**Visit note: wet-bench builder, circulation pumps**

The customer builds wet benches, filter units and fume scrubbers. They want a magnetic drive chemical pump, because leaking shaft seals are their largest service cost. We expect 6,000 a year.

**Duty**
- 60 L/min at 8 m head, running all day, always with flooded suction.
- Dilute hydrochloric and sulphuric acid and plating baths, 0 to 80 °C, density up to 1.1. No solids and no hydrofluoric acid.
- The tank above can put 0.7 bar on the inlet.

**What it must fit**
- Both ports take JIS 10K 25A pipe flanges: 125 mm outside, four 19 mm holes on a 90 mm circle. The customer uses full-face rubber gaskets and tightens to 10 N m a bolt. The pipes are supported, but their bolt holes sit at any angle.
- The suction pipe arrives level, 75 mm above the shelf. The delivery pipe rises on the right, seen from the suction side.
- The shelf has four M6 bolts, 71 mm apart along the pump and 100 to 120 mm apart across it, depending on the bench.
- Supply is three-phase, 200 V, 50 Hz, through a G1/2 conduit. The electrician reaches the pump only from the left. The bench has its own contactor and overload relay.

**Limits**
- 420 mm long at most, flange face to far end.
- 11 kg at most, since one person lifts it into the cabinet.

**Service and safety**
- A fitter must be able to change the wear parts on site without opening the motor or its wiring.
- If the wet side ever fails, the leak must show outside and must not run into the motor.
- The air carries acid fumes, and splashes happen.

**Cost**
- Works cost of no more than 250 US dollars, complete with motor.

---

**What the duty asks of the wet end**

At 50 Hz a two-pole motor turns at a nominal 2,900 rpm. A 94 mm impeller then has a tip speed of π × 0.094 × 2,900 / 60 = 14.3 m/s, and u²/2g gives 10.4 m near shut-off. An 80 mm impeller would stop at 7.5 m, below the duty head.

With a liquid of density 1.1 the pump adds 1.12 bar to the 0.7 bar from the tank, so the casing sees 1.8 bar. I design for 2.1 bar at 80 °C. The motor is rated 250 W, which is 0.82 N m at 2,900 rpm.

**One short line from flange to fan**

A separate pump on a standard motor needs a second pair of bearings and a flexible coupling. That adds about 100 mm to a machine that is already 372 mm long, and breaks the 420 mm limit. So the pump is close-coupled. One aluminium bracket houses the magnetic coupling and is also the motor's front shield.

The outlet rises on the right, 42 mm off the axis. The terminal box sits on the left, 19° above the horizontal. It stands on a raised seat, because a box laid directly on the frame would run its conduit entry into the fan cover.

**Plastic against the acid**

A lined iron casing would be stiffer. But two iron flanges of 125 × 14 mm alone weigh about 2.1 kg, which takes the pump past 11 kg. Fluoropolymer mouldings would resist more liquids at a much higher resin price. For dilute acids up to 80 °C, polypropylene with 30% glass resists well enough, though its hot strength is still open, and the cost aim settles it. No metal is wetted. The seals are FKM, the bearings carbon, the spindle and thrust rings alumina. Glass and alumina are acceptable only because hydrofluoric acid is excluded.

**Flanges that turn to meet the pipe**

Flanges moulded onto the casing would fix the hole angle. Instead, each nozzle has a G1 thread and a port nut, and a loose flange ring turns behind the nut's collar. The pipe bolts draw the ring forward 0.5 mm until it is flush with the gasket face. At 10 N m an M16 bolt pulls roughly 10 / (0.2 × 0.016) = 3.1 kN, so the ring has a hub 26 mm deep with 32 ribs behind its 14 mm plate.

**Torque through a closed wall**

The drive magnets run on a 64 mm bore, the driven magnet inside is 50 mm across, and the 7 mm between them holds everything else. That is 2 mm of capsule skin, 1.1 to 1.5 mm of liquid, a shell just over 2 mm thick, and 1.3 to 1.8 mm of air. Under pressure the shell's hoop stress is 0.21 × 28.6 / 2.1 = 2.9 MPa. Bending at its root comes on top and has still to be worked out. A thin metal shell would narrow the gap, but it would heat up in the turning field and need an acid-proof alloy.

Rare-earth magnets would make the coupling shorter. Ferrite costs far less and does not rust, and 45 mm of length is available. I estimate that it slips at 2.4 N m, nearly three times the rated torque. At 80 °C ferrite has lost about 12% of its flux, which leaves 1.9 N m. Once it slips, it catches again only at rest.

**A still spindle and a floating impeller**

The alumina spindle does not turn. A socket in the shell's tip holds one end, and a boss on three ribs in the inlet holds the other. Held at the rear only, it would put its whole bending load into the plastic tip. Two carbon sleeve bearings run on it with 0.1 mm of play, flushed through grooves. Thrust rings at both ends leave 1.2 mm of end float.

The six vanes are 4.5 mm high. A welded shroud closes them, and its neck runs in the casing with a radial gap of 0.25 mm. The 19 mm outlet throat carries 60 L/min at 3.5 m/s.

**Five bolts for service**

Five M5 bolts clamp both casings to the bracket. At 2.1 bar the liquid pushes with 0.21 × π × 55² = 2.0 kN inside the O-ring. At 1.2 N m each bolt gives about 1.2 kN, 6 kN together. The plastic creeps under the washers, so the force left after hot running must be measured and a retightening interval set. The 3 mm cord lies in a groove 2.4 mm deep, a squeeze of 20%, and the faces beside it bottom out. With the pipes off and these bolts undone, the wet end comes away whole and the motor stays shut.

If the shell fails, liquid leaves through a notch at the lowest point of the bracket. A V-ring on the magnet cup's hub guards the front bearing.

**The motor**

The stator has 24 slots in a core 40 mm long, and the rotor runs in it with a 0.35 mm air gap. Two 6202 bearings carry the shaft, and a wave washer takes up their play. Four tie bolts clamp a rolled steel frame between the shields. The cage is die-cast in A380, the alloy of the housings. It conducts worse than pure rotor aluminium, so I expect about 2,790 rpm at full load.

**How 6,000 a year shapes the pieces**

This volume pays for moulds and dies, so the plastic pieces are injection moulded with draft and cored walls. Only surfaces that run, seal or locate closely are cut afterwards: the neck and its bore, the front spindle socket, the bearing seats and the outlet's seal face. Bracket, shield, terminal box and lid are die-cast. Foot, box seat and fan cover are pressed from sheet. The magnet cup is a sand casting in iron, which also closes the magnetic circuit. The driven magnet is moulded into its capsule in two shots, so no joint has to be glued against acid.

Ball bearings, O-rings, V-ring, wave washer, key, inserts and fasteners are catalogue parts.

**Order of assembly**

Foot and box seat are welded to the frame before it is bored. The wound stator is pressed in against a step. Bracket, rotor, wave washer and rear shield follow, then the tie bolts. The magnet cup goes on from the front with its nut, and the fan and cover from the rear. Next comes the terminal box, slipped over the winding's leads. The wet end is stacked in the rear casing, closed with the front casing and bolted on. The flange rings and port nuts follow with their O-rings, and the labels come last.

**Check against the brief**

- Duty: to be tested. I expect about 9 m at 60 L/min with the A380 cage, and rate the pump at 8.5 m.
- Power: to be tested. I estimate 190 W on water at the duty point, or 209 W at density 1.1. Near 120 L/min water takes about 245 W, so a denser liquid there overloads the motor. The outlet must be throttled.
- Running all day: not shown. The winding's temperature and the carbon bearings' wear have to be measured at full load with liquid at 80 °C.
- Pressure and temperature: missed at the front casing's ribs, and to be tested once they are stronger. I estimate 20 MPa at the front casing's ribs at 2.1 bar, with the shell's tip moving 0.5 mm and the spindle boss 0.3 mm. At 80 °C this polypropylene breaks at roughly 40 MPa in a short pull and at far less under steady load, which is too thin a margin with hot acid inside. Before release the ribs must be made stronger, sized on the grade's creep strength at 80 °C, at the price of some resin and a longer moulding cycle.
- Liquids: materials chosen to suit; each plating bath is to be tested.
- Pipe flanges: sizes met, 125 mm outside with four 19 mm holes on a 90 mm circle, at any hole angle; strength at 10 N m a bolt to be tested. A ring gasket instead of a full-face one would overload the plastic ring.
- Suction height: met, 75 mm. Delivery on the right: met.
- Shelf bolts: met. The slots lie 71 mm apart along the pump and take 94 to 126 mm across.
- Supply: wound for 200 V. G1/2 entry, terminals and both earth screws, one in the box and one on the foot, are reached from the left: met. On the right, the foot's screw would have to be wired before the pump goes in. On the left its line rises outward at 45° and passes about 10 mm from the terminal box's lid, which leaves 7 mm beside a 6 mm blade. The blade has to be 150 mm long, so that the handle stays outside the lid.
- Length: met, 372.5 mm.
- Mass: about 9.8 kg by estimate, to be weighed. That is inside 11 kg but over my own nominal 8.7 kg.
- Service without opening the motor: access met. The carbon bearings are pressed in, so changing them on site is to be tested.
- Leak shown outside and kept from the motor: provided for, to be tested.
- Fumes and splashes: the outer castings and sheet parts are painted, the screws are not; to be tested. Behind the rear bearing the shaft passes the shield with an open 0.7 mm gap, where a seal must be added.
- Cost: not costed. The works cost with motor is to be worked out against the 250 dollars. Ferrite, polypropylene and pressed sheet serve it.

The pump cannot prime itself, and running dry ruins its liquid-cooled bearings. Nothing stops backflow at rest, so the customer must be asked whether the pipework needs a check valve. The model still has the front casing's ribs at their present strength.

design.py (build123d, millimetres) builds the pieces and their assembly, and ends with product, the parts list, where each made piece names the folder of its shop programs. Part 1 of 2:

FILE: design.py
"""Magnetic drive chemical pump: 250 W, three-phase 200 V, 60 L/min at 8.5 m."""
from math import cos, radians, sin, tan

from build123d import *


# A size named ..._X is a station along the pump, from the face of the inlet flange.
# Round pieces are built about z, which points to the fan; their y is up.
AXIS_H = 75
DRAFT = tan(radians(0.6))
M4, M4_CLEAR, M5, M5_CLEAR = 4, 4.5, 5, 5.5
WASHER_M4, WASHER_M5 = (4.3, 9, 0.8), (5.3, 10, 1)  # bore, outside, length
LOCK_M4, LOCK_M5 = (4.1, 7.6, 0.9), (5.1, 9.2, 1.2)  # DIN 127 B, pressed flat and without the split
SEAT_NUT, INSERT = (5.4, 0.9, 7.9, 2), (5.8, 7, 8, 1)  # shank and head, each across and long

# Ports: flanges to JIS B 2220 10K 25A FF, for full-face rubber gaskets and 10 N m a bolt, on nozzles threaded ISO 228 G1
FLANGE_D, FLANGE_T, FLANGE_PCD, FLANGE_HOLE = 125, 14, 90, 19
FLANGE_HUB, HUB_RIBS, WASHER_ROOM, WASHER_BLEND = 26, 32, 33, 2  # the hub's ribs clear M16 washers
COLLAR_D, COLLAR_SEAT, RAISED_FACE, PORT_BORE = 55, 4, 0.5, 26.5
G1, G1_PITCH, SLEEVE_D, NOZZLE_END = 33.25, 2.309, 43, 4.5
PORT_SEAL, PORT_GROOVE_W, PORT_SEAL_GAP, RING_PLAY = (33.3, 2.5), 3.4, 2, 0.2

# Casings
CASING_X, JOINT_X, BRACKET_X, CASING_R, RECESS_R, RECESS, WALL = 57, 88, 96, 67.5, 54, 2, 4
FRONT_WALL, TAPER_R, EDGE_WALL, CORNER_R, RIB_BLEND = 6, 40, 3.7, 2, 20  # the front wall thins toward the bolt bosses
OUTLET_X, OUTLET_OFFSET, OUTLET_H, OUTLET_D, OUTLET_BORE, THROAT = 72, 42, 108, 29, 22, 19
BOLTS, BOLT_R, BOLT_L = 5, 60, 50
CHAMBER_R, INLET_BORE, EYE_D, BOSS_X, BOSS_D = 52, 24, 38, 55, 17
NECK_X, NECK_BORE, NECK_GAP, NECK_ROOM = 58, 39, 0.25, 1.5  # the seal at the impeller's eye lets 12 L/min back
SHELL_R, SHELL_T, SHELL_RIBS, REGISTER_R, REGISTER_L, DRAIN = 28, 2.1, 30, 56.2, 3, (10, 4)
CASING_SEAL, GROOVE_W, GROOVE_DEPTH = (104, 3), 4, 2.4

# Impeller: 14.3 m/s at the tip; on water it takes 190 W at the duty point and 245 W at most
IMPELLER_X, IMPELLER_D, PLATE_T, VANES, VANE_H, VANE_T, VANE_SEAT = 75, 94, 3, 6, 4.5, 3, 1
CAMBER = ((18.5, 0), (32, 42), (IMPELLER_D / 2 - 2, 83))  # radius and angle of three points of a vane
WELD_SHEAR = 0.3  # interference of a vane's tip in the shroud's groove, which melts in the weld
BUSH_BORE, SPINDLE_D, SPINDLE_FLAT = 10, 9.9, 4
SOCKET_D, SOCKET_FLAT, SOCKET, SOCKET_ROOM, LEAD_IN = 10, 4.1, 11, 0.8, 1.5
BUSH_D, BUSH_SEAT, BUSH_TAIL_D, BUSH_FLAT, BUSH_L = 16, 10, 15, 6.5, 14
THRUST_D, THRUST_T, FLOAT = 20, 3, 0.6
FLUSH_W, FLUSH_DEPTH, NOTCH, PLASTIC_FIT = 3, 1, (6, 1.5), 0.09

# Coupling: oriented ferrite, Br 0.40 T outside and 0.36 T inside; it slips at about 2.4 N m
MAGNET_X, MAGNET_L, DRIVEN_ID, DRIVEN_OD, DRIVE_ID, DRIVE_OD, POLES, POLE_ARC, SKIN = 99, 45, 22, 50, 64, 82, 8, 44, 2
CAPSULE_END_X = MAGNET_X + MAGNET_L + 2 * SKIN
FRONT_SEAT_X = IMPELLER_X - 2 * THRUST_T - FLOAT
REAR_SEAT_X = CAPSULE_END_X + 2 * THRUST_T + FLOAT
CUP_D, CUP_FLOOR_X, CUP_FLOOR_T, NUT_SEAT_X, CUP_HUB_D, SPOT_D, CEMENT = 89, 168, 7, 181, 28, 20, 0.1
NOSE_D, V_RING_L, LIP_T, NUT_H = 21, 6, 4, 8
KEY_X, KEY_W, KEY_L, KEY_SEAT, KEYWAY = 194, 4, 16, 2.5, 1.8  # DIN 6885

FRAME_X, FRAME_END_X, FRAME_R, FRAME_BORE_R = 181, 328, 63.5, 61.5
BRACKET_FRONT_R, BRACKET_REAR_R = 67, 64
SHIELD_L, LUG_W, LUG_L = 9, 11, 19
FRAME_SHEET, FRAME_MOUTH_R = 2.5, 61.6
SPIGOT_D, SPIGOT_L = 2 * FRAME_MOUTH_R - 0.06, 4
TIES, TIE_R, TIE_L, TIE_BOSS_L, THREAD_L = 4, 55, 150, 14, 10
BEARING_D, BEARING_OD, BEARING_W, FRONT_BEARING_X, REAR_BEARING_X = 15, 35, 11, 207, 321  # 6202
SHAFT_X, SHAFT_END_X, SHAFT_BAR, SHAFT_D, SHAFT_END_D, SHAFT_THREAD, SHRINK_FIT = 172, 364, 23, 20, 12, 8, 0.04
CORE_X, CORE_L, STATOR_BORE, AIR_GAP, SLOTS, HEAD_L, HEAD_R = 239, 40, 64, 0.35, 24, 21, 48
BARS, SKEW, END_RING_L, TIE_HOLE, STACK_STOCK = 20, 360 / SLOTS, 8.5, 6, 0.1
BAR_SLOT = (19.5, 28.5, 2.6)  # the centres of its round ends, and the outer end's radius
SLOT_LIP, SLOT_DEPTH, SLOT_R, SLOT_FLARE, LINER_T, CUFF = 1.2, 13.5, 3.4, 180 / SLOTS, 0.25, 2
WEDGE_AT, WEDGE_END, PHASE_R, PAPER_L = 3.2, 5.5, (38, 42), 18
FAN_X, FAN_HUB_L, FAN_D, BLADES, FAN_FLAT, CLIP_D, CLIP_T, CLIP_GROOVE, WAVE_H = 344, 16, 112, 7, 5, 9, 1.1, 1.2, 2
COVER_X, COVER_L, COVER_R, COVER_T, COVER_STEP, COVER_SCREW_X = 334, 38, 70.5, 1, 18, 342
COVER_SCREWS = (45, 135, 225, 315)
VENT, VENT_PITCH, VENT_R = 7.5, 11, 53
FOOT_X, FOOT_L, FOOT_W, FOOT_T, FOOT_SLOT, FOOT_SLOT_PITCH = 255, 100, 154, 3, (24, 8), (71, 110)
RIDGE = ((48, 162), (20, 70))  # the foot's two crossed humps: plan at the base and at the top
SADDLE = ((94, 70), (62, 32))
HUMP_BASE, HUMP_TOP, EARTH_H = -6, 40, 17
LABEL_T, RATING_LABEL, FREQUENCY_LABEL = 0.2, (90, 36), (15, 32)  # length, degrees of arc

# Terminal box: built on its floor, x along the pump
BOX_X, BOX_ANGLE, SEAT_R, SEAT_W, SEAT_T, NECK_D, BOX_PITCH = 295, 19, 79.5, 56, 2, 36, 42
BOX_HALF, BOX_FRONT, BOX_H, BOX_WALL, BOX_FLOOR, RIM_T, LID_T = 28, 41, 46, 2.5, 4, 4, 2.5
SPLIT_H, SPLIT_ANGLE, LID_PITCH, BOX_DRAFT = 27, 25, (83, 56), 1.5
GASKET_T, GASKET_GAP = 1, 0.8
ENTRY_H, ENTRY_D, ENTRY_END = 17.5, 27, 66
G_HALF, G_HALF_PITCH, G_HALF_CORE, G_HALF_L = 20.955, 1.814, 19, 14  # conduit thread ISO 228 G1/2
LEAD_HOLE, BLOCK_AT, BLOCK_EARS, BLOCK_T, BLOCK_H, POLE_PITCH, LUG_T, EARTH_AT = 12, -21, (-11, 42), 3, 10, 10.5, 0.8, 14

UP = (Align.CENTER, Align.CENTER, Align.MIN)
DOWN = (Align.CENTER, Align.CENTER, Align.MAX)
CUT = Mode.SUBTRACT
BOLT_PLACES = PolarLocations(BOLT_R, BOLTS, 90).locations
TIE_PLACES = PolarLocations(TIE_R, TIES, -9).locations
CORING_PLACES = PolarLocations(FLANGE_D / 2 - 4.3, 4, 45).locations
PULLER_PLACES = [Pos(Z=CUP_FLOOR_X - MAGNET_X) * p for p in PolarLocations(20, 2, 90)]
BOX_SCREW_PLACES = GridLocations(BOX_PITCH, BOX_PITCH, 2, 2).locations
LID_SCREW_PLACES = GridLocations(*LID_PITCH, 2, 2).locations
EAR_PLACES = [Pos(BLOCK_EARS[0], side * BLOCK_EARS[1] / 2) for side in (-1, 1)]
POLE_PLACES = [Pos(BLOCK_AT, k * POLE_PITCH, BLOCK_H) for k in (-1, 0, 1)]
SLOT_PLACES = PolarLocations(STATOR_BORE / 2, SLOTS).locations
PAPER_STARTS = (-HEAD_L, CORE_L + HEAD_L - PAPER_L)
FOOT_PLACES = GridLocations(*FOOT_SLOT_PITCH, 2, 2).locations
VENT_PLACES = [p for p in GridLocations(VENT_PITCH, VENT_PITCH, 10, 10) if VENT_PITCH < p.position.length < VENT_R]
SPLIT = Plane(Pos(Z=SPLIT_H) * Rot(Y=-SPLIT_ANGLE))
OUTLET = Plane((-OUTLET_OFFSET, 0, OUTLET_X - CASING_X), x_dir=(1, 0, 0), z_dir=(0, 1, 0))
ENTRY = Plane((ENTRY_END, 0, ENTRY_H), x_dir=(0, 1, 0), z_dir=(-1, 0, 0))
NUT_THREADS = [{"male": False, "d": G1, "pitch": G1_PITCH, "from": [0, 0, FLANGE_HUB - PORT_SEAL_GAP], "to": [0, 0, COLLAR_SEAT]}]
NOZZLE_THREADS = [{"male": True, "d": G1, "pitch": G1_PITCH, "from": list(port.offset(NOZZLE_END).origin), "to": list(port.offset(FLANGE_HUB - PORT_SEAL_GAP).origin)}
                  for port in (Plane.XY.offset(-CASING_X), -OUTLET.offset(OUTLET_H))]
EARTH_FACE = Plane(Pos(0, RIDGE[0][1] / 2 + HUMP_BASE - EARTH_H, EARTH_H) * Rot(X=-45))  # on the left, where the electrician reaches


def polar(r, angle):
    return r * cos(radians(angle)), r * sin(radians(angle))


def radial(r, angle, z):
    """A plane that looks outward from the axis."""
    return Plane((*polar(r, angle), z), x_dir=(0, 0, 1), z_dir=(*polar(1, angle), 0))


def outline(*corners):
    """A face through corners (x, y), or (x, y, fillet radius)."""
    with BuildSketch() as sketch:
        with BuildLine():
            Polyline([c[:2] for c in corners], close=True)
        make_face()
        for x, y, radius in (c for c in corners if len(c) == 3):
            fillet(sketch.vertices().sort_by_distance((x, y, 0))[0], radius)
    return sketch.sketch


def turned(*corners):
    """A body about z, from its half section (r, z)."""
    with BuildPart() as body:
        revolve(Plane.XZ * outline(*corners), Axis.Z)
    return body.part


def d_shape(d, flat, z):
    """A circle with a flat on top, at height z."""
    with BuildSketch(Plane.XY.offset(z)) as sketch:
        Circle(d / 2)
        with Locations((0, flat + d / 2)):
            Rectangle(d, d, mode=CUT)
    return sketch.sketch


def ring(bore, d, length, z=0):
    return turned((bore / 2, z), (d / 2, z), (d / 2, z + length), (bore / 2, z + length))


# ---------------------------------------------------------------- wet end

def make_front_casing(stock=0):
    """With stock, as moulded."""
    back, tip, shoulder = JOINT_X - CASING_X, NOZZLE_END - CASING_X, FLANGE_HUB - CASING_X
    nose, seat, eye = BOSS_X - CASING_X, FRONT_SEAT_X - CASING_X, EYE_D / 2
    collar, top, neck = OUTLET_H - FLANGE_HUB, OUTLET_H - NOZZLE_END, NECK_X - NECK_ROOM - CASING_X
    with BuildPart() as casing:
        add(turned((0, tip), (G1 / 2, tip), (G1 / 2, shoulder), (eye + WALL, shoulder), (eye + WALL + 0.4, 0),
                   (CASING_R - back * DRAFT, 0, 1), (CASING_R, back), (0, back)))
        with Locations(OUTLET):
            add(turned((0, 0), (OUTLET_D / 2, 0), (OUTLET_D / 2, collar - 3), (eye + WALL, collar - 2.5), (eye + WALL, collar + stock),
                       (G1 / 2, collar + stock), (G1 / 2, top), (0, top)))
        add(turned((eye + WALL + 0.4, 0), (eye + WALL + 0.5, RECESS), (RECESS_R - 0.5, RECESS), (RECESS_R, 0)), mode=CUT)
        with BuildPart():  # a rib to each bolt, blended into the inlet
            with BuildSketch(Plane.XY.offset(3)), PolarLocations(eye + 3, BOLTS, 90):
                Rectangle(RECESS_R - eye, 2.4, align=(Align.MIN, Align.CENTER))
            extrude(amount=shoulder - 3, taper=0.6)
            add(turned((eye + 3.5, 3), (eye + 3.5, shoulder + 1), (eye + WALL + 1, -8, RIB_BLEND), (RECESS_R + 0.5, 0.5), (RECESS_R + 0.5, 3)), mode=Mode.INTERSECT)
        with BuildPart(mode=CUT):  # pockets core out the rim, clear of the outlet
            add(turned((CHAMBER_R + WALL - 0.3, back), (CHAMBER_R + WALL, 3), (CASING_R - 3.5, 3), (CASING_R - 3.2, back)))
            with BuildSketch(), Locations(BOLT_PLACES):
                Rectangle(12, 10)
            extrude(amount=back, taper=0.6, mode=CUT)
            extrude(OUTLET * outline((-12.7, back), (-12.2, -12.6, 12), (12.4, -12.6, 12), (12.9, back)), top, OUTLET.z_dir, mode=CUT)
        add(chamber(), mode=CUT)
        extrude(rim_coring(2.4), 4.5, taper=2, mode=CUT)  # two small slots thin the rim in front of the outlet
        with Locations(OUTLET):  # the outlet widens as a diffuser
            Cone(THROAT / 2, OUTLET_BORE / 2, top, align=UP, mode=CUT)
        with BuildPart():  # three ribs carry the spindle boss
            with BuildSketch(Plane.XY.offset(seat)):
                with PolarLocations(13.5, 3, 90):
                    Rectangle(15, 2.2)
            extrude(amount=shoulder - seat + 1, taper=-0.6)
            add(turned((5, seat), (eye - 4, RECESS), (eye - 3.8, neck - 0.5), (eye + WALL, neck - 0.5), (eye + WALL, seat)), mode=CUT)
            add(inlet_core(), mode=CUT)
        add(turned((0, nose - 4), (3, nose - 3.5), (BOSS_D / 2, nose), (BOSS_D / 2 - 0.2, seat), (0, seat)))
        with Locations((0, 0, seat)):  # this socket is round, so the casing goes on however the spindle is turned
            add(turned((0, -SOCKET - SOCKET_ROOM), (SOCKET_D / 2 - stock, -SOCKET - SOCKET_ROOM), (SOCKET_D / 2 - stock / 2, 0), (0, 0)), mode=CUT)
            Cone(SOCKET_D / 2 - LEAD_IN, SOCKET_D / 2 + LEAD_IN, 2 * LEAD_IN, align=DOWN, mode=CUT)
        if not stock:
            add(ring(NECK_BORE - 4, NECK_BORE, seat - neck, neck), mode=CUT)
        with Locations(BOLT_PLACES):
            Cone(M5_CLEAR / 2, M5_CLEAR / 2 + back * DRAFT, back, align=UP, mode=CUT)
    return casing.part


def rim_coring(width):
    with BuildSketch() as slots:
        for start, end in (((-50.5, 39.5), (-52.5, 22.8)), ((-33, 46.5), (-33, 53))):
            SlotArc(Edge.make_line(start, end), width)
    return slots.sketch


def chamber():
    """The inlet's bore and the room round the impeller."""
    tip, step, floor, back = NOZZLE_END - CASING_X, FLANGE_HUB - CASING_X + 3, RECESS + FRONT_WALL, JOINT_X - CASING_X
    return turned((0, tip), (INLET_BORE / 2 + 0.3, tip), (INLET_BORE / 2, step), (EYE_D / 2 - 0.1, step + 1), (EYE_D / 2 + 0.25, floor - 0.75),
                  (EYE_D / 2 + 1, floor), (TAPER_R, floor), (CHAMBER_R - 0.25, RECESS + EDGE_WALL, CORNER_R), (CHAMBER_R, back), (0, back))


def inlet_core():
    """The free room in the inlet, ahead of the three ribs."""
    step, nose = FLANGE_HUB - CASING_X + 3, BOSS_X - CASING_X
    return turned((0, step - 3), (INLET_BORE / 2 + 1, step - 3), (INLET_BORE / 2, step), (BOSS_D / 2, nose), (0, nose))


def make_flange_ring():
    """A lap flange: it turns to meet the pipe's holes, and the pipe's bolts draw it against the nut's collar, flush with its face."""
    bore, seat, rim = SLEEVE_D / 2 + RING_PLAY, COLLAR_D / 2 + 1, FLANGE_D / 2
    step, hub, room = COLLAR_SEAT + RAISED_FACE, FLANGE_HUB - RING_PLAY, WASHER_ROOM / 2 + WASHER_BLEND
    holes = PolarLocations(FLANGE_PCD / 2, 4, 45).locations
    with BuildPart() as flange:
        add(turned((seat, 0), (rim - 0.3, 0, 0.5), (rim, FLANGE_T), (seat + 4.2, FLANGE_T), (seat + 4.1, step + 1), (seat + 3, step + 1), (seat + 1.8, step + 3.7),
                   (bore + 5.2, step + 4.5, 1), (bore + 5, hub), (bore + 0.25, hub), (bore, step), (seat - 0.1, step, 0.8)))
        with BuildPart():  # ribs tie the bolt ring to the deep hub
            with BuildSketch(Plane.XY.offset(hub)), PolarLocations(bore + 2, HUB_RIBS):
                Rectangle(rim - bore - 8, 3, align=(Align.MIN, Align.CENTER))
            extrude(amount=step + 1 - hub, taper=-0.6)
            add(turned((0, 0), (rim, 0), (rim - 8, FLANGE_T), (bore + 4, hub - 0.5), (0, hub - 0.5)), mode=Mode.INTERSECT)
            with Locations([p * Pos(1, 0, FLANGE_T) for p in holes]):
                add(turned((0, 0), (room, 0, WASHER_BLEND), (room + 0.5, hub), (0, hub)), mode=CUT)
        with BuildSketch():
            Circle(rim - 4.2)
            Circle(seat + 6.5, mode=CUT)
            with Locations(holes):
                Circle(FLANGE_HOLE / 2 + 4.5, mode=CUT)
            Rectangle(FLANGE_D, 4.4, mode=CUT)
            Rectangle(4.4, FLANGE_D, mode=CUT)
        extrude(amount=FLANGE_T - WALL, taper=0.6, mode=CUT)
        with BuildSketch(Plane.XY.offset(FLANGE_T)), Locations(CORING_PLACES):  # cored where the bosses meet the rim
            Circle(1.7)
        extrude(amount=3 - FLANGE_T, taper=0.6, mode=CUT)
        with Locations(holes):
            Cone(FLANGE_HOLE / 2 + FLANGE_T * DRAFT, FLANGE_HOLE / 2, FLANGE_T, align=UP, mode=CUT)
    return flange.part


def make_port_nut():
    end, groove, lip = FLANGE_HUB, FLANGE_HUB - PORT_SEAL_GAP, G1 / 2 + PORT_GROOVE_W
    with BuildPart() as nut:
        add(turned((PORT_BORE / 2 + 0.1, -RAISED_FACE), (COLLAR_D / 2 - 0.1, -RAISED_FACE, 0.5), (COLLAR_D / 2, COLLAR_SEAT), (SLEEVE_D / 2, COLLAR_SEAT),
                   (SLEEVE_D / 2 - 0.2, end), (lip, end), (lip, groove), (G1 / 2, groove), (G1 / 2, COLLAR_SEAT), (PORT_BORE / 2, COLLAR_SEAT)))
        with BuildSketch(Plane.XY.offset(-RAISED_FACE)):  # notches for a pin spanner
            with PolarLocations(COLLAR_D / 2 - 0.5, 4):
                Circle(2.2)
        extrude(amount=2, mode=CUT)
    return nut.part


def make_rear_casing():
    back, seat, spigot, shell = BRACKET_X - JOINT_X, REAR_SEAT_X - JOINT_X, CHAMBER_R - 0.2, SHELL_R + SHELL_T
    with BuildPart() as casing:
        add(turned((0, seat), (SHELL_R, seat, 2), (SHELL_R + 0.6, -WALL, 2), (spigot - 0.1, -WALL, 0.8), (spigot, GROOVE_DEPTH),
                   (spigot + GROOVE_W, GROOVE_DEPTH), (spigot + GROOVE_W + 0.1, 0), (CASING_R, 0), (CASING_R - 0.1, back),
                   (REGISTER_R - 0.15, back), (REGISTER_R - 0.25, back + 2.5, 0.5), (REGISTER_R - 2.8, back + 2.5), (REGISTER_R - 3, 5.5), (spigot - 3, 4.5),
                   (spigot - 3.3, 0, 1), (shell + 2.4, 0, 1), (shell + 2.2, back), (shell + 0.6, back + 2),
                   (shell, seat + WALL, 4), (8.2, seat + WALL + 0.5, 1), (8, seat + SOCKET + 2.5, 2), (0, seat + SOCKET + 2.5)))
        with BuildPart():  # ribs carry the pressure from the shell's root to the rim
            with BuildSketch(Plane.XY.offset(back)), PolarLocations(shell + 1, SHELL_RIBS):
                Rectangle(REGISTER_R - shell - 3, 2.6, align=(Align.MIN, Align.CENTER))
            extrude(amount=-back, taper=-1)
            add(ring(2 * spigot - 2, 2 * CASING_R, GROOVE_DEPTH + 1), mode=CUT)
        with BuildSketch(Plane.XY.offset(back)):
            for k in range(BOLTS):
                SlotArc(Edge.make_circle(BOLT_R + 1, start_angle=99 + 72 * k, end_angle=153 + 72 * k), 6)
        extrude(amount=-WALL - 0.5, taper=1, mode=CUT)
        extrude(d_shape(SOCKET_D + 0.15, SOCKET_FLAT + 0.05, seat), SOCKET, taper=0.6, mode=CUT)
        with Locations((0, 0, seat)):
            Cone(SOCKET_D / 2 + LEAD_IN / 2, SOCKET_D / 2 - LEAD_IN, 1.5 * LEAD_IN, align=UP, mode=CUT)
        with Locations(BOLT_PLACES):
            Cone(M5_CLEAR / 2 + 0.1, M5_CLEAR / 2 + 0.2, back, align=UP, mode=CUT)
    return casing.part


def vane_pattern(width):
    """Backward-curved vanes, for anticlockwise rotation as seen from the inlet."""
    camber = Edge.make_three_point_arc(*(polar(*p) for p in CAMBER))
    with BuildSketch() as vanes:
        with PolarLocations(0, VANES):
            SlotArc(camber, width)
    return vanes.sketch


def make_driven_magnet(stock=0):
    with BuildPart() as magnet:
        add(ring(DRIVEN_ID, DRIVEN_OD + 2 * stock, MAGNET_L))
        Box(2 * DRIVEN_OD, *NOTCH, align=UP, mode=CUT)  # the capsule keys into these notches
    return magnet.part


def bush_pocket(depth, bored):
    """The hole through the impeller, from one end: a bored seat, then a moulded flat that keys the sleeve bearing."""
    mouth, key = BUSH_D / 2 - 0.2, BUSH_FLAT + 0.1
    with BuildPart() as pocket:
        add(turned((0, 0), (mouth, 0), (mouth - 0.2, BUSH_L + 1), (key - 0.1, BUSH_L + 1), (key - 0.35, depth), (0, depth)))
        with Locations((0, key + 2, BUSH_SEAT + 1)):
            Box(BUSH_D, 4, depth, align=UP, mode=CUT)
        if bored:
            add(turned((0, 0), (BUSH_D / 2 + 0.5, 0), (BUSH_D / 2, 0.5), (BUSH_D / 2, BUSH_SEAT + 0.5), (0, BUSH_SEAT + 0.5)))
    return pocket.part


def melt_rib(r, z, rise):
    """A thin ring on the first shot, which the second melts into."""
    return turned((r - 0.8, z), (r + 0.8, z), (r + 0.3, z + rise), (r - 0.3, z + rise))


def liner_body():
    back, end = MAGNET_L + SKIN, MAGNET_L + 2 * SKIN
    with BuildPart() as body:
        add(turned((0, 0), (DRIVEN_ID / 2, 0), (DRIVEN_ID / 2, MAGNET_L), (DRIVEN_OD / 2, MAGNET_L), (DRIVEN_OD / 2, back), (12, back), (11.5, end), (0, end)))
        add([melt_rib(9, 0, -SKIN), melt_rib(16, back, SKIN / 2), melt_rib(21, back, SKIN / 2)])
    return body.part


def make_capsule_liner(bored=True):
    """The first shot over the driven magnet: its bore and rear face."""
    end = CAPSULE_END_X - MAGNET_X
    with BuildPart() as liner:
        add(liner_body())
        add(Pos(Z=end) * Rot(Y=180) * bush_pocket(end, bored), mode=CUT)
    return liner.part


def make_impeller(bored=True):
    """The second shot: vanes, back plate, neck, and the skin that wraps round the liner's rear face and seals the magnet in."""
    magnet, end, neck, skin = MAGNET_X - IMPELLER_X, CAPSULE_END_X - IMPELLER_X, DRIVEN_ID / 2, DRIVEN_OD / 2 + SKIN
    with BuildPart() as impeller:
        add(turned((0, 0), (IMPELLER_D / 2 - 0.05, 0), (IMPELLER_D / 2, PLATE_T - 0.5), (neck, PLATE_T + 0.5, 2), (neck, magnet - SKIN - 0.8, 2),
                   (skin, magnet - SKIN, 1.5), (skin, end, 1.5), (0, end)))
        with Locations((0, 0, magnet)):
            add([make_driven_magnet(), liner_body()], mode=CUT)
        extrude(vane_pattern(VANE_T), -VANE_H - VANE_SEAT, taper=0.6)
        add(bush_pocket(magnet, bored), mode=CUT)
    return impeller.part


def make_shroud(stock=0):
    """With stock, as moulded."""
    eye, neck, nose = EYE_D / 2 - 2.7, NECK_BORE / 2 - NECK_GAP, NECK_X - IMPELLER_X + VANE_H
    tip = VANE_T - 2 * (VANE_H + VANE_SEAT) * DRAFT
    with BuildPart() as shroud:
        add(turned((eye - 0.1, 0, 0.8), (IMPELLER_D / 2 + 0.5, 0), (IMPELLER_D / 2 + 0.4, -PLATE_T), (neck + stock, -PLATE_T),
                   (neck + stock / 2, nose + 0.5), (neck + stock / 2 - 0.5, nose), (eye + 0.1, nose)))
        extrude(vane_pattern(tip - WELD_SHEAR), -VANE_SEAT, mode=CUT)  # ultrasonic shear joint
    return shroud.part


def bush_steps():
    """The sleeve bearing's outside, (r, z) from its small end."""
    tail, seat = BUSH_TAIL_D / 2, (BUSH_D + PLASTIC_FIT) / 2
    return [(tail, BUSH_L), (tail, BUSH_SEAT), (seat, BUSH_SEAT - 1), (seat, 0), (THRUST_D / 2, 0), (THRUST_D / 2, -THRUST_T)]


def make_sleeve_bearing():
    with BuildPart() as bush:
        add(turned((BUSH_BORE / 2, BUSH_L), *bush_steps(), (BUSH_BORE / 2, -THRUST_T)))
        with Locations((0, BUSH_FLAT + 2, BUSH_SEAT)):
            Box(BUSH_D, 4, BUSH_L, align=UP, mode=CUT)
        with PolarLocations(BUSH_BORE / 2 + FLUSH_DEPTH - FLUSH_W / 2, 2):  # liquid flushes the bore and the thrust face
            Hole(FLUSH_W / 2)
        with Locations((0, 0, -THRUST_T)):
            Box(2 * THRUST_D, FLUSH_W, FLUSH_DEPTH, align=UP, mode=CUT)
    return bush.part


def make_spindle(stock=0):
    r, span = SPINDLE_D / 2, REAR_SEAT_X - FRONT_SEAT_X
    start, end, edge = -SOCKET, span + SOCKET, LEAD_IN + stock
    with BuildPart() as spindle:
        add(turned((0, start), (r - LEAD_IN, start), (r + stock, start + edge), (r + stock, end - edge), (r - LEAD_IN, end), (0, end)))
        for z, toward in ((THRUST_T + 1, DOWN), (span - THRUST_T - 1, UP)):  # flats key the thrust rings and the rear socket, either way round
            with Locations((0, SPINDLE_FLAT + 1, z)):
                Box(SPINDLE_D, 2, 2 * SOCKET, align=toward, mode=CUT)
    return spindle.part


def make_thrust_ring(stock=0):
    with BuildPart() as thrust:
        add(ring(0, THRUST_D - 1, THRUST_T + 2 * stock, -stock))
        extrude(d_shape(SOCKET_D + 0.1, SOCKET_FLAT + 0.05, -stock), THRUST_T + 2 * stock, mode=CUT)
    return thrust.part


# ---------------------------------------------------------------- drive and motor

def make_drive_magnet(stock=0):
    """One pole; north and south face inward in turn."""
    inner, outer = DRIVE_ID / 2 - stock, DRIVE_OD / 2 + stock
    with BuildPart() as magnet:
        revolve(Plane.XZ.rotated((0, 0, -POLE_ARC / 2)) * outline((inner, 0), (outer, 0), (outer, MAGNET_L), (inner, MAGNET_L)), Axis.Z, POLE_ARC)
    return magnet.part


def cup_section(stock=0):
    """From the mouth, round the outside and back along the inside; with stock, as cast."""
    floor, nut, end = CUP_FLOOR_X - MAGNET_X, NUT_SEAT_X - MAGNET_X, FRONT_BEARING_X - MAGNET_X
    rim, seat, back, step = CUP_D / 2 + stock, DRIVE_OD / 2 + CEMENT, floor + CUP_FLOOR_T, end - LIP_T - V_RING_L
    outside = [(rim + stock / 2, -stock), (rim, MAGNET_L + 10 - stock), (27, back, 4), (CUP_HUB_D / 2 + 0.7, back, 2.5)]
    inside = [(24, floor, 3), (seat - 3, MAGNET_L + 8)]
    if stock:
        return outside + [(CUP_HUB_D / 2 - 0.4, end + stock), (0, end + stock), (0, floor), *inside, (seat - 3 + 1.3, -stock)]
    hub = [(CUP_HUB_D / 2, step), (NOSE_D / 2, step), (NOSE_D / 2, end), (0, end), (0, nut), (SPOT_D / 2, nut), (SPOT_D / 2, floor)]
    return outside + hub + inside + [(seat - 2.8, MAGNET_L), (seat, MAGNET_L), (seat, 0)]


def make_magnet_cup():
    """The shaft's nut clamps its hub against the front bearing's inner ring."""
    with BuildPart() as cup:
        add(turned(*cup_section()))
        Hole(SHAFT_END_D / 2)
        Box(SHAFT_END_D / 2 + KEYWAY, KEY_W, FRONT_BEARING_X, align=(Align.MIN, Align.CENTER, Align.MIN), mode=CUT)
        with Locations(PULLER_PLACES):  # for a holding tool or a puller
            Cylinder(M5 / 2, CUP_FLOOR_T, align=UP, mode=CUT)
    return cup.part


def drain():
    """A notch at the lowest place of the bracket's mouth: a leak runs out and shows."""
    with BuildPart() as notch:
        with BuildSketch(Plane.XY.offset(DRAIN[1])), Locations((0, 2 - BRACKET_FRONT_R)):
            Rectangle(DRAIN[0], 8)
        extrude(amount=-DRAIN[1] - 1, taper=-5)
    return notch.part


def make_bracket(stock=0):
    """Houses the coupling and is the motor's front shield; with stock, as cast."""
    end, seat, spigot, bore = FRAME_X - BRACKET_X, FRONT_BEARING_X - BRACKET_X, SPIGOT_D / 2 + stock, BEARING_OD / 2 - stock
    with BuildPart() as bracket:
        add(turned((BRACKET_FRONT_R - 3.5, -stock), (BRACKET_FRONT_R, -stock), (BRACKET_REAR_R, end + stock), (spigot + stock / 3, end + stock),
                   (spigot, end + SPIGOT_L - 0.5), (spigot - 0.5, end + SPIGOT_L), (58, end + SPIGOT_L), (57.6, end, 1), (23, end, 2), (22, seat + BEARING_W + 1),
                   (bore + 0.5, seat + BEARING_W + 1), (bore, seat + BEARING_W + 0.5), (bore - stock / 2, seat + stock), (15 + stock / 2, seat + stock), (14.5, seat - 1),
                   (NOSE_D / 2 + 0.8, seat - 1), (NOSE_D / 2 + 1, seat - LIP_T), (18.2, seat - LIP_T, 1), (19.2, end - 3.5, 2), (BRACKET_REAR_R - 3.4, end - 3.5)))
        add(drain(), mode=CUT)
        with BuildSketch(Plane.XY.offset(-stock)):  # ribs for the casing bolts
            with Locations(BOLT_PLACES):
                with Locations((3.5, 0)):
                    SlotOverall(15.6, 8.6)
        ribs = extrude(amount=end - 2, taper=-0.5, mode=Mode.PRIVATE)
        add(ribs & turned((0, -stock), (BRACKET_FRONT_R - 1, -stock), (BRACKET_REAR_R - 1, end), (0, end)))
        with Locations([p * Pos(Z=end) for p in TIE_PLACES]):
            Cone(5, 4.5, TIE_BOSS_L, align=UP)
        if not stock:
            Cylinder(REGISTER_R, REGISTER_L, align=UP, mode=CUT)
            with Locations(BOLT_PLACES + [p * Pos(Z=end + TIE_BOSS_L - THREAD_L) for p in TIE_PLACES]):
                Cylinder(M5 / 2, THREAD_L, align=UP, mode=CUT)
    return bracket.part


def make_rear_shield(stock=0):
    mouth, floor = REAR_BEARING_X - FRAME_END_X - 1, REAR_BEARING_X + BEARING_W + WAVE_H - FRAME_END_X
    spigot, bore, lug = SPIGOT_D / 2 + stock, BEARING_OD / 2 - stock, COVER_R - COVER_T
    with BuildPart() as shield:
        add(turned((8.2, floor - stock), (bore - stock / 2, floor - stock), (bore, mouth + 0.5), (bore + 0.5, mouth), (21.5, mouth), (22.3, floor, 1.5),
                   (57.6, floor, 1.5), (58.2, -SPIGOT_L), (spigot - 0.5, -SPIGOT_L), (spigot, 0.5 - SPIGOT_L), (spigot + stock / 3, -stock),
                   (FRAME_R, -stock), (FRAME_R - 0.3, SHIELD_L, 3), (8.4, SHIELD_L)))
        with BuildPart():  # lugs for the fan cover
            add(turned((lug - 8, -stock), (lug + 0.05, -stock), (lug - 0.2, LUG_L, 1), (lug - 7, LUG_L, 1)))
            with BuildSketch(Plane.XY.offset(-stock)):
                with PolarLocations(lug, len(COVER_SCREWS), COVER_SCREWS[0]):
                    Rectangle(20, LUG_W)
            extrude(amount=LUG_L + 1, taper=1.5, mode=Mode.INTERSECT)
        if not stock:
            with Locations(TIE_PLACES):
                Hole(M5_CLEAR / 2)
            with Locations([radial(COVER_R, a, COVER_SCREW_X - FRAME_END_X) for a in COVER_SCREWS]):
                Cylinder(M4 / 2, 10, align=DOWN, mode=CUT)
    return shield.part


def make_frame():
    """The stator slides in from the fan end, and is pressed home against a step."""
    length, stop, raw, mouth = FRAME_END_X - FRAME_X, CORE_X - FRAME_X, FRAME_R - FRAME_SHEET, FRAME_MOUTH_R
    with BuildPart() as frame:
        add(turned((mouth, 0), (FRAME_R, 0), (FRAME_R, length), (mouth, length), (mouth, stop + CORE_L), (FRAME_BORE_R, stop + CORE_L),
                   (FRAME_BORE_R, stop), (raw, stop), (raw, SPIGOT_L + 1), (mouth, SPIGOT_L + 1)))
        with Locations(radial(FRAME_R, BOX_ANGLE, BOX_X - FRAME_X)):
            Cylinder(LEAD_HOLE / 2, 10, mode=CUT)
    return frame.part


def slot_shape(inset=0):
    """One round-bottomed stator slot, between parallel teeth."""
    r, centre, lip = SLOT_R - inset, SLOT_DEPTH - SLOT_R, SLOT_LIP
    x, y = polar(r, 90 + SLOT_FLARE)
    mouth = y - (centre + x - lip) * tan(radians(SLOT_FLARE))
    with BuildSketch() as slot:
        with BuildLine():
            Polyline((centre + x, y), (lip, mouth), (lip, -mouth), (centre + x, -y))
            ThreePointArc((centre + x, -y), (centre + r, 0), (centre + x, y))
        make_face()
    return slot.sketch


def make_slot_liner():
    with BuildPart() as liner:
        with BuildSketch(Plane.XY.offset(-CUFF)):
            add(slot_shape())
            add(slot_shape(LINER_T), mode=CUT)
        extrude(amount=CORE_L + 2 * CUFF)
    return liner.part


def pear(near, far, radius, flare):
    """Two round ends on the x axis, joined by flanks that flare toward the far one."""
    small = radius - (far - near) * sin(radians(flare))
    (u, v), (x, y) = polar(small, 90 + flare), polar(radius, 90 + flare)
    with BuildSketch() as shape:
        with BuildLine():
            ThreePointArc((near + u, v), (near - small, 0), (near + u, -v))
            ThreePointArc((far + x, y), (far + radius, 0), (far + x, -y))
            mirror(Line((near + u, v), (far + x, y)), Plane.XZ)
        make_face()
    return shape.sketch


def slot_room(inset=0):
    """All that lies within a slot's liner and its wedge's outer skin, or inset from it."""
    return pear(WEDGE_AT, SLOT_DEPTH - SLOT_R, SLOT_R - LINER_T - inset, SLOT_FLARE)


def make_slot_wedge():
    """A channel of film that shuts the slot's mouth and laps inside the liner."""
    with BuildPart() as wedge:
        with BuildSketch(Plane.XY.offset(-CUFF)):
            add(slot_room())
            add(slot_room(LINER_T), mode=CUT)
            Rectangle(2 * WEDGE_END, 2 * SLOT_R, mode=Mode.INTERSECT)
        extrude(amount=CORE_L + 2 * CUFF)
    return wedge.part


def make_inner_phase_paper():
    return ring(2 * PHASE_R[0], 2 * (PHASE_R[0] + LINER_T), PAPER_L)


def make_outer_phase_paper():
    return ring(2 * PHASE_R[1], 2 * (PHASE_R[1] + LINER_T), PAPER_L)


def make_stator_core(stock=0):
    with BuildPart() as core:
        with BuildSketch():
            Circle(FRAME_BORE_R + SHRINK_FIT + stock)
            Circle(STATOR_BORE / 2 - stock, mode=CUT)
            with Locations(SLOT_PLACES):
                add(slot_shape(), mode=CUT)
                Rectangle(4, 2.2, mode=CUT)
            with Locations(TIE_PLACES):
                Circle(TIE_HOLE / 2, mode=CUT)
            with Locations((0, -FRAME_BORE_R)):  # the key of the press tool sets this notch over the foot
                Circle(1.5, mode=CUT)
        extrude(amount=CORE_L)
    return core.part


def make_winding():
    """Three phases in star, two poles; the end turns lie in three tiers, with paper between."""
    inner = STATOR_BORE / 2 + 1
    with BuildPart() as winding:
        with BuildSketch(Plane.XY.offset(-CUFF)), Locations(SLOT_PLACES):
            add(slot_room(LINER_T + 0.03))
            add(split(slot_room(0.05), Plane.YZ.offset(WEDGE_END + 0.2), mode=Mode.PRIVATE))
        extrude(amount=CORE_L + 2 * CUFF)
        for near, far in ((-CUFF, -HEAD_L), (CORE_L + CUFF, CORE_L + HEAD_L)):  # laced end turns
            add(turned((inner, near), (HEAD_R, near, 1.5), (HEAD_R, far, 2), (inner, far, 4)))
        add([ring(2 * r - 0.1, 2 * (r + LINER_T) + 0.1, PAPER_L, z) for r in PHASE_R for z in PAPER_STARTS], mode=CUT)
    return winding.part


def rotor_bars():
    """Between parallel teeth, skewed by one stator slot."""
    bar = Solid.extrude_linear_with_rotation(pear(*BAR_SLOT, 180 / BARS).face(), (0, 0, 0), (0, 0, CORE_L), SKEW)
    return [Rot(Z=360 * k / BARS) * bar for k in range(BARS)]


def end_rings():
    outer, inner = STATOR_BORE / 2 - 0.7, SHAFT_D / 2 + 3
    return [turned((inner, z), (outer, z), (outer - 0.5, z + rise, 1), (inner + 0.5, z + rise, 1)) for z, rise in ((0, -END_RING_L), (CORE_L, END_RING_L))]


def make_rotor_core(stock=0):
    with BuildPart() as core:
        with BuildSketch():
            Circle(STATOR_BORE / 2 - AIR_GAP + stock)
            Circle(SHAFT_D / 2 - stock, mode=CUT)
        extrude(amount=CORE_L)
        add(rotor_bars(), mode=CUT)
    return core.part


def make_rotor_cage():
    with BuildPart() as cage:
        add(rotor_bars())
        add(end_rings())
    return cage.part


def shaft_steps():
    """Diameter and end station of each step, from the pump end. The rotor slides on from the fan end, and is pressed against a collar."""
    journal, shoulder = BEARING_D + 0.01, FRONT_BEARING_X + BEARING_W
    return [(SHAFT_THREAD, NUT_SEAT_X + 3), (SHAFT_END_D - 0.01, FRONT_BEARING_X + 0.3), (journal, shoulder), (SHAFT_D, shoulder + 3), (SHAFT_BAR, CORE_X),
            (SHAFT_D + SHRINK_FIT, CORE_X + CORE_L + 1), (SHAFT_D - 0.1, REAR_BEARING_X), (journal, FAN_X), (SHAFT_END_D - 0.02, SHAFT_END_X)]


def make_shaft():
    with BuildPart() as shaft:
        start = SHAFT_X
        for d, end in shaft_steps():
            add(ring(0, d, end - start, start - SHAFT_X))
            start = end
        chamfer([f.outer_wire().edge() for f in shaft.faces().filter_by(Plane.XY).sort_by(SortBy.AREA)[1:]], 0.4)
        add(ring(CLIP_D, SHAFT_D, CLIP_GROOVE, FAN_X + FAN_HUB_L - SHAFT_X), mode=CUT)
        with Locations((0, FAN_FLAT + 2, FAN_X - SHAFT_X)):
            Box(SHAFT_D, 4, SHAFT_END_X - FAN_X, align=UP, mode=CUT)
        with Locations(radial(SHAFT_END_D / 2 - KEY_SEAT, 90, KEY_X - SHAFT_X)):
            add(make_key(), mode=CUT)
    return shaft.part


def make_fan():
    with BuildPart() as fan:
        add(turned((0, 0), (28, 0), (28, 2), (9.2, 2.5, 1), (9, FAN_HUB_L - 0.1), (0, FAN_HUB_L - 0.1)))
        with BuildPart():
            with BuildSketch():
                with PolarLocations(8, BLADES):
                    Rectangle(FAN_D / 2 - 8, 2.2, align=(Align.MIN, Align.CENTER))
            extrude(amount=FAN_HUB_L + 6, taper=0.6)
            add(turned((0, 10), (9, 10), (30, FAN_HUB_L + 7), (0, FAN_HUB_L + 7)), mode=CUT)
        extrude(d_shape(SHAFT_END_D - 0.02 - PLASTIC_FIT, FAN_FLAT, 0), FAN_HUB_L, mode=CUT)
        Cone(SHAFT_END_D / 2 + 0.6, FAN_FLAT - 0.4, 2, align=UP, mode=CUT)  # lead-in for the shaft
    return fan.part


def cover_form(inset=0):
    """All that lies within the fan cover's skin, or inset from it."""
    r, back = COVER_R - inset, COVER_L - inset
    return turned((0, 0), (r, 0), (r, COVER_STEP - 1.5 - inset / 5, 4 - inset), (r - 1.5, COVER_STEP + 2 - inset / 5, 3 + inset), (r - 1.5, back, 8 - inset), (0, back))


def make_fan_cover():
    with BuildPart() as cover:
        add(cover_form())
        add(cover_form(COVER_T), mode=CUT)
        with BuildSketch(Plane.XY.offset(COVER_L)):
            with Locations(VENT_PLACES):
                RectangleRounded(VENT, VENT, 1)
        extrude(amount=-COVER_T, mode=CUT)
        with Locations([radial(COVER_R, a, COVER_SCREW_X - COVER_X) for a in COVER_SCREWS]):
            Cylinder(M5_CLEAR / 2, 6, mode=CUT)
    return cover.part


def foot_form(inset=0):
    """All that lies under the foot's upper skin, or inset from it."""
    with BuildPart() as form:
        for (length, width), (top_l, top_w) in (RIDGE, SADDLE):
            with BuildPart(Plane.XZ.shift_origin((0, 0, (HUMP_BASE + HUMP_TOP) / 2))):
                Wedge(length, HUMP_TOP - HUMP_BASE, width, (length - top_l) / 2, (width - top_w) / 2, (length + top_l) / 2, (width + top_w) / 2)
                if inset:
                    offset(amount=-inset, kind=Kind.INTERSECTION)
        corners = form.edges().group_by(Axis.Z)[1].sort_by_distance((0, 0, 0))
        fillet(corners[4:], 8 - inset)
        fillet(corners[:4], 5 + inset)
        with Locations((0, 0, AXIS_H)):
            Cylinder(FRAME_R + inset, 2 * FOOT_L, rotation=(0, -90, 0), mode=CUT)
        fillet(form.faces().filter_by(GeomType.CYLINDER).sort_by(SortBy.AREA)[-1].edges(), 6 - inset)
        with Locations((0, 0, FOOT_T - inset)):
            Box(FOOT_L + 60, FOOT_W + 60, 20 - inset, align=DOWN)
        fillet(form.faces().filter_by(Plane.XY).sort_by(Axis.Z)[-1].inner_wires()[0].edges(), 3 + inset)
    return form.part


def make_foot():
    with BuildPart() as foot:
        with BuildSketch():
            RectangleRounded(FOOT_L, FOOT_W, 13)
            with Locations(FOOT_PLACES):
                SlotOverall(*FOOT_SLOT, rotation=90, mode=CUT)
        extrude(amount=HUMP_TOP)
        add(foot_form(), mode=Mode.INTERSECT)
        add(foot_form(FOOT_T), mode=CUT)
        with Locations(EARTH_FACE):
            Cylinder(M4 / 2, 3 * FOOT_T, mode=CUT)
    return foot.part


def make_label(r, length, arc):
    with BuildPart() as label:
        revolve(Plane.XZ * outline((r, 0), (r + LABEL_T, 0), (r + LABEL_T, length), (r, length)), Axis.Z, arc)
    return label.part


def make_rating_label():
    return make_label(FRAME_R, *RATING_LABEL)


def make_frequency_label():
    return make_label(COVER_R, *FREQUENCY_LABEL)


# ---------------------------------------------------------------- terminal box

def seat_form(inset=0):
    """All that lies above the box seat's lower skin, or inset from it."""
    under, r = inset - SEAT_T, NECK_D / 2 - inset
    with BuildPart() as form:
        add(turned((0, 10), (SEAT_W, 10), (SEAT_W, under), (r, under, 3 + inset), (r, -25), (0, -25)))
        with Locations((0, 0, -SEAT_R)):
            Cylinder(FRAME_R + inset, SEAT_W, rotation=(0, 90, 0), mode=CUT)
        fillet(form.faces().sort_by(Axis.Z)[0].edges(), 5 - inset)
    return form.part


def make_box_seat():
    with BuildPart() as seat:
        with BuildSketch():
            RectangleRounded(SEAT_W, SEAT_W, 5)
            Circle(LEAD_HOLE / 2, mode=CUT)
            with Locations(BOX_SCREW_PLACES):
                Circle(SEAT_NUT[0] / 2, mode=CUT)
        extrude(amount=-25)
        add(seat_form(), mode=Mode.INTERSECT)
        add(seat_form(SEAT_T), mode=CUT)
    return seat.part


def box_plan(grow=0, stretch=1):
    half, front = BOX_HALF + grow, BOX_FRONT + grow
    side = [(half, half), (-26 - grow / 3, half), (-front, 16 + grow / 2)]
    return [(x * stretch, y, 5 + grow) for x, y in side + [(x, -y) for x, y in side[::-1]]]


def rim_plan(stretch=1):
    half, front, rear, ear = BOX_HALF + 5.5, BOX_FRONT + 4, BOX_HALF + 4, BOX_HALF + 16
    side = [(rear, 20, 3), (ear, 22, 5), (ear, half, 5), (-front, half, 6)]
    return [(x * stretch, y, r) for x, y, r in side + [(x, -y, r) for x, y, r in side[::-1]]]


def lid_gasket_plan():
    """Edge and window of the gasket, in the sloping joint."""
    stretch = 1 / cos(radians(SPLIT_ANGLE))
    return rim_plan(stretch), box_plan(-1.5, stretch)


def box_room(plane, floor):
    with BuildPart() as room:
        extrude(plane.offset(floor) * outline(*box_plan(0.1 - BOX_WALL)), BOX_H, taper=-BOX_DRAFT)
        fillet(room.faces().sort_by(Axis(plane.origin, plane.z_dir))[0].edges(), 0.5)
    return room.part


def box_half(plane, joint, floor, rim):
    """A drafted tub that grows from plane and ends in a rim at joint, which looks away from it."""
    with BuildPart() as half:
        extrude(plane * outline(*box_plan()), BOX_H, taper=-BOX_DRAFT)
        fillet(half.faces().sort_by(Axis(plane.origin, plane.z_dir))[0].edges(), 3.5)
        with BuildPart():
            extrude(plane.offset(-6) * outline(*rim_plan()), BOX_H + 12, taper=-0.7)
            split(bisect_by=joint.offset(-rim), keep=Keep.TOP)
        add(box_room(plane, floor), mode=CUT)
        split(bisect_by=joint, keep=Keep.BOTTOM)
    return half.part


def make_terminal_box(cast=False):
    length = ENTRY_END - BOX_HALF
    with BuildPart() as box:
        add(box_half(Plane.XY, SPLIT, BOX_FLOOR, RIM_T))
        with Locations(ENTRY):
            Cone(ENTRY_D / 2 - 0.6, ENTRY_D / 2, length + 1, align=UP)
            Cone(G_HALF_CORE / 2 - 0.3, G_HALF_CORE / 2 - 1.3, length + 4, align=UP, mode=CUT)
        Cone(LEAD_HOLE / 2, LEAD_HOLE / 2 + 0.3, BOX_FLOOR, align=UP, mode=CUT)
        if not cast:
            with Locations(ENTRY):
                Cylinder(G_HALF / 2, G_HALF_L, align=UP, mode=CUT)
                Cylinder(G_HALF_CORE / 2, G_HALF_L + 4, align=UP, mode=CUT)
            with Locations(BOX_SCREW_PLACES):
                Cylinder(M4_CLEAR / 2, BOX_FLOOR, align=UP, mode=CUT)
            with Locations(EAR_PLACES + [Pos(EARTH_AT, 0)]):
                Cylinder(M4 / 2, BOX_FLOOR, align=UP, mode=CUT)
            with Locations([SPLIT.location * p for p in LID_SCREW_PLACES]):
                Cylinder(M4 / 2, RIM_T, align=DOWN, mode=CUT)
    return box.part


def make_box_lid(cast=False):
    with BuildPart() as lid:
        add(box_half(Plane((0, 0, BOX_H), x_dir=(1, 0, 0), z_dir=(0, 0, -1)), -SPLIT.offset(GASKET_GAP), LID_T, LID_T))
        if not cast:
            with Locations([SPLIT.offset(GASKET_GAP).location * p for p in LID_SCREW_PLACES]):
                Cylinder(M4_CLEAR / 2, LID_T, align=UP, mode=CUT)
    return lid.part


def make_lid_gasket():
    edge, window = lid_gasket_plan()
    with BuildPart() as gasket:
        with BuildSketch():
            add(outline(*edge))
            add(outline(*window), mode=CUT)
            with Locations(LID_SCREW_PLACES):
                Circle(M4_CLEAR / 2, mode=CUT)
        extrude(amount=GASKET_T)
    return gasket.part


def make_seat_gasket():
    with BuildPart() as gasket:
        with BuildSketch():
            RectangleRounded(SEAT_W - 2, SEAT_W - 2, 5)
            Circle(NECK_D / 2 + 2, mode=CUT)
            with Locations(BOX_SCREW_PLACES):
                Circle(M4_CLEAR / 2, mode=CUT)
        extrude(amount=GASKET_T)
    return gasket.part


def make_terminal_block():
    """Three poles between barriers; the outer two run on between the lugs and the fixing screws."""
    with BuildPart() as block:
        with BuildSketch():
            with Locations((BLOCK_AT, 0)):
                Rectangle(12, 3 * POLE_PITCH + 1.6)
            with Locations((BLOCK_EARS[0], 0)), GridLocations(0, BLOCK_EARS[1] - 5, 1, 2):
                RectangleRounded(11, 13, 2)
            with Locations(EAR_PLACES):
                Circle(M4_CLEAR / 2, mode=CUT)
        extrude(amount=BLOCK_T)
        with BuildSketch(Plane.XY.offset(BLOCK_T)):
            for length, pitch in ((12, POLE_PITCH), (21, 3 * POLE_PITCH)):
                with Locations((BLOCK_AT - 6, 0)), GridLocations(0, pitch, 1, 2):
                    Rectangle(length, 1.6, align=(Align.MIN, Align.CENTER))
        extrude(amount=BLOCK_H + 3, taper=0.6)
        with BuildSketch(Plane.XY.offset(BLOCK_T)):
            with Locations((BLOCK_AT, 0)):
                Rectangle(10, 3 * POLE_PITCH)
        extrude(amount=BLOCK_H - BLOCK_T, taper=0.6)
        with Locations(POLE_PLACES):
            Cylinder(INSERT[0] / 2 - 0.1, INSERT[1] + 1, align=DOWN, mode=CUT)
    return block.part


# ---------------------------------------------------------------- bought parts

def make_hexagon(flats, height):
    with BuildPart() as head:
        with BuildSketch():
            RegularPolygon(flats / 2, 6, major_radius=False)
        extrude(amount=height)
        add(turned((0, 0), (flats, 0), (flats, height - 0.3 * flats), (flats / 2 - 0.1, height), (0, height)), mode=Mode.INTERSECT)
    return head.part


def make_hex_bolt(d, length):
    with BuildPart() as bolt:
        add(make_hexagon(d + 3, 0.7 * d))
        Cylinder(d / 2, length, align=DOWN)
    return bolt.part


def make_pan_screw(length):
    with BuildPart() as screw:
        add(turned((0, -length), (M4 / 2, -length), (M4 / 2, 0), (4, 0), (4, 3.1, 1.7), (0, 3.1)))
        with BuildSketch(Plane.XY.offset(3.1)):
            Rectangle(4, 1)
            Rectangle(1, 4)
        extrude(amount=-2, mode=CUT)
    return screw.part


def make_shaft_nut():
    """Its flange bridges the cup's bore and keyway."""
    with BuildPart() as nut:
        add(make_hexagon(13, NUT_H))
        add(turned((0, 0), (8.95, 0), (8.95, 1.2), (6, 2.4), (0, 2.4)))
        Hole(SHAFT_THREAD / 2)
    return nut.part


def make_headed_nut(shank, length, head, height):
    """An M4 clinch nut or insert: the head stands on z = 0."""
    return turned((M4 / 2, -length), (shank / 2, -length), (shank / 2, 0), (head / 2, 0), (head / 2, height), (M4 / 2, height))

def make_v_ring():
    """It grips the cup's hub, and its lip presses on the bracket."""
    r = NOSE_D / 2 - 0.3
    return turned((r, 0), (r + 4, 0), (r + 4, 2.6), (r + 1.3, 3.4), (r + 4, V_RING_L - 0.6), (r + 3.6, V_RING_L + 0.2), (r, 4.2))


def make_key():
    with BuildPart() as key:
        with BuildSketch():
            SlotOverall(KEY_L, KEY_W)
        extrude(amount=KEY_W)
    return key.part


def make_o_ring(bore, cord):
    with BuildPart() as seal:
        Torus((bore + cord) / 2, cord / 2)
    return seal.part


def make_fan_clip():
    with BuildPart() as clip:
        add(ring(CLIP_D, 18.5, CLIP_T))
        Box(10, 7.6, CLIP_T, align=(Align.MIN, Align.CENTER, Align.MIN), mode=CUT)
    return clip.part


def make_wave_washer():
    """Three waves, drawn a little higher than the gap that they press in."""
    thickness, rise = 0.5, WAVE_H / 2
    rims = [Edge.make_spline([(*polar(r, a), (WAVE_H - thickness) / 2 + rise * cos(radians(3 * a))) for a in range(0, 360, 15)], periodic=True) for r in (14, 17.2)]
    with BuildPart() as washer:
        add(Solid.extrude(Face.make_surface_from_curves(*rims), (0, 0, thickness)))
    return washer.part


def make_entry_plug():
    """Shuts the cable entry until the installer fits a conduit."""
    with BuildPart() as plug:
        add(turned((0, -2), (12.5, -2, 1), (12.5, 0), (G_HALF / 2, 0), (G_HALF / 2, 9), (0, 9)))
        with Locations((0, 0, -2)):
            Box(16, 2, 3, mode=CUT)
    return plug.part


def make_grommet():
    r, grip = LEAD_HOLE / 2, BOX_FLOOR
    return turned((4, 1.5), (r + 2.5, 1.5, 1), (r + 2.5, 0), (r, 0), (r, -grip), (r + 0.8, -grip), (r - 0.5, -grip - 1.5), (4, -grip - 1.5))


# ---------------------------------------------------------------- assembly

def at(x):
    """The place on the pump's axis at station x."""
    return Plane((x, 0, AXIS_H), x_dir=(0, 1, 0), z_dir=(1, 0, 0)).location


def point(place, *p):
    return [round(v, 2) for v in (place * Pos(*p)).position]


def way(place, *p):
    return [round(v, 4) for v in (Rot(place.orientation) * Pos(*p)).position.normalized()]


if __name__ == "__main__":
    ports = [at(0), Pos(OUTLET_X, -OUTLET_OFFSET, AXIS_H + OUTLET_H) * Rot(X=180)]
    seat = at(BOX_X) * radial(SEAT_R, BOX_ANGLE, 0).location
    box = seat * Pos(Z=GASKET_GAP)
    floor, joint = box * Pos(Z=BOX_FLOOR), box * SPLIT.location
    earths = [Pos(FOOT_X, 0) * EARTH_FACE.location, floor * Pos(EARTH_AT, 0)]
    cover_screws = [at(COVER_SCREW_X) * radial(COVER_R, a, 0).location for a in COVER_SCREWS]
    box_screws, block_screws = [floor * p for p in BOX_SCREW_PLACES], [floor * p * Pos(Z=BLOCK_T) for p in EAR_PLACES]
    terminals, earth_screws = [floor * p * Pos(Z=INSERT[3] + LUG_T) for p in POLE_PLACES], [p * Pos(Z=WASHER_M4[2]) for p in earths]
    locked = Pos(Z=LOCK_M4[2])
    flange, nut, bush, thrust, screw = make_flange_ring(), make_port_nut(), make_sleeve_bearing(), make_thrust_ring(), make_pan_screw(8)
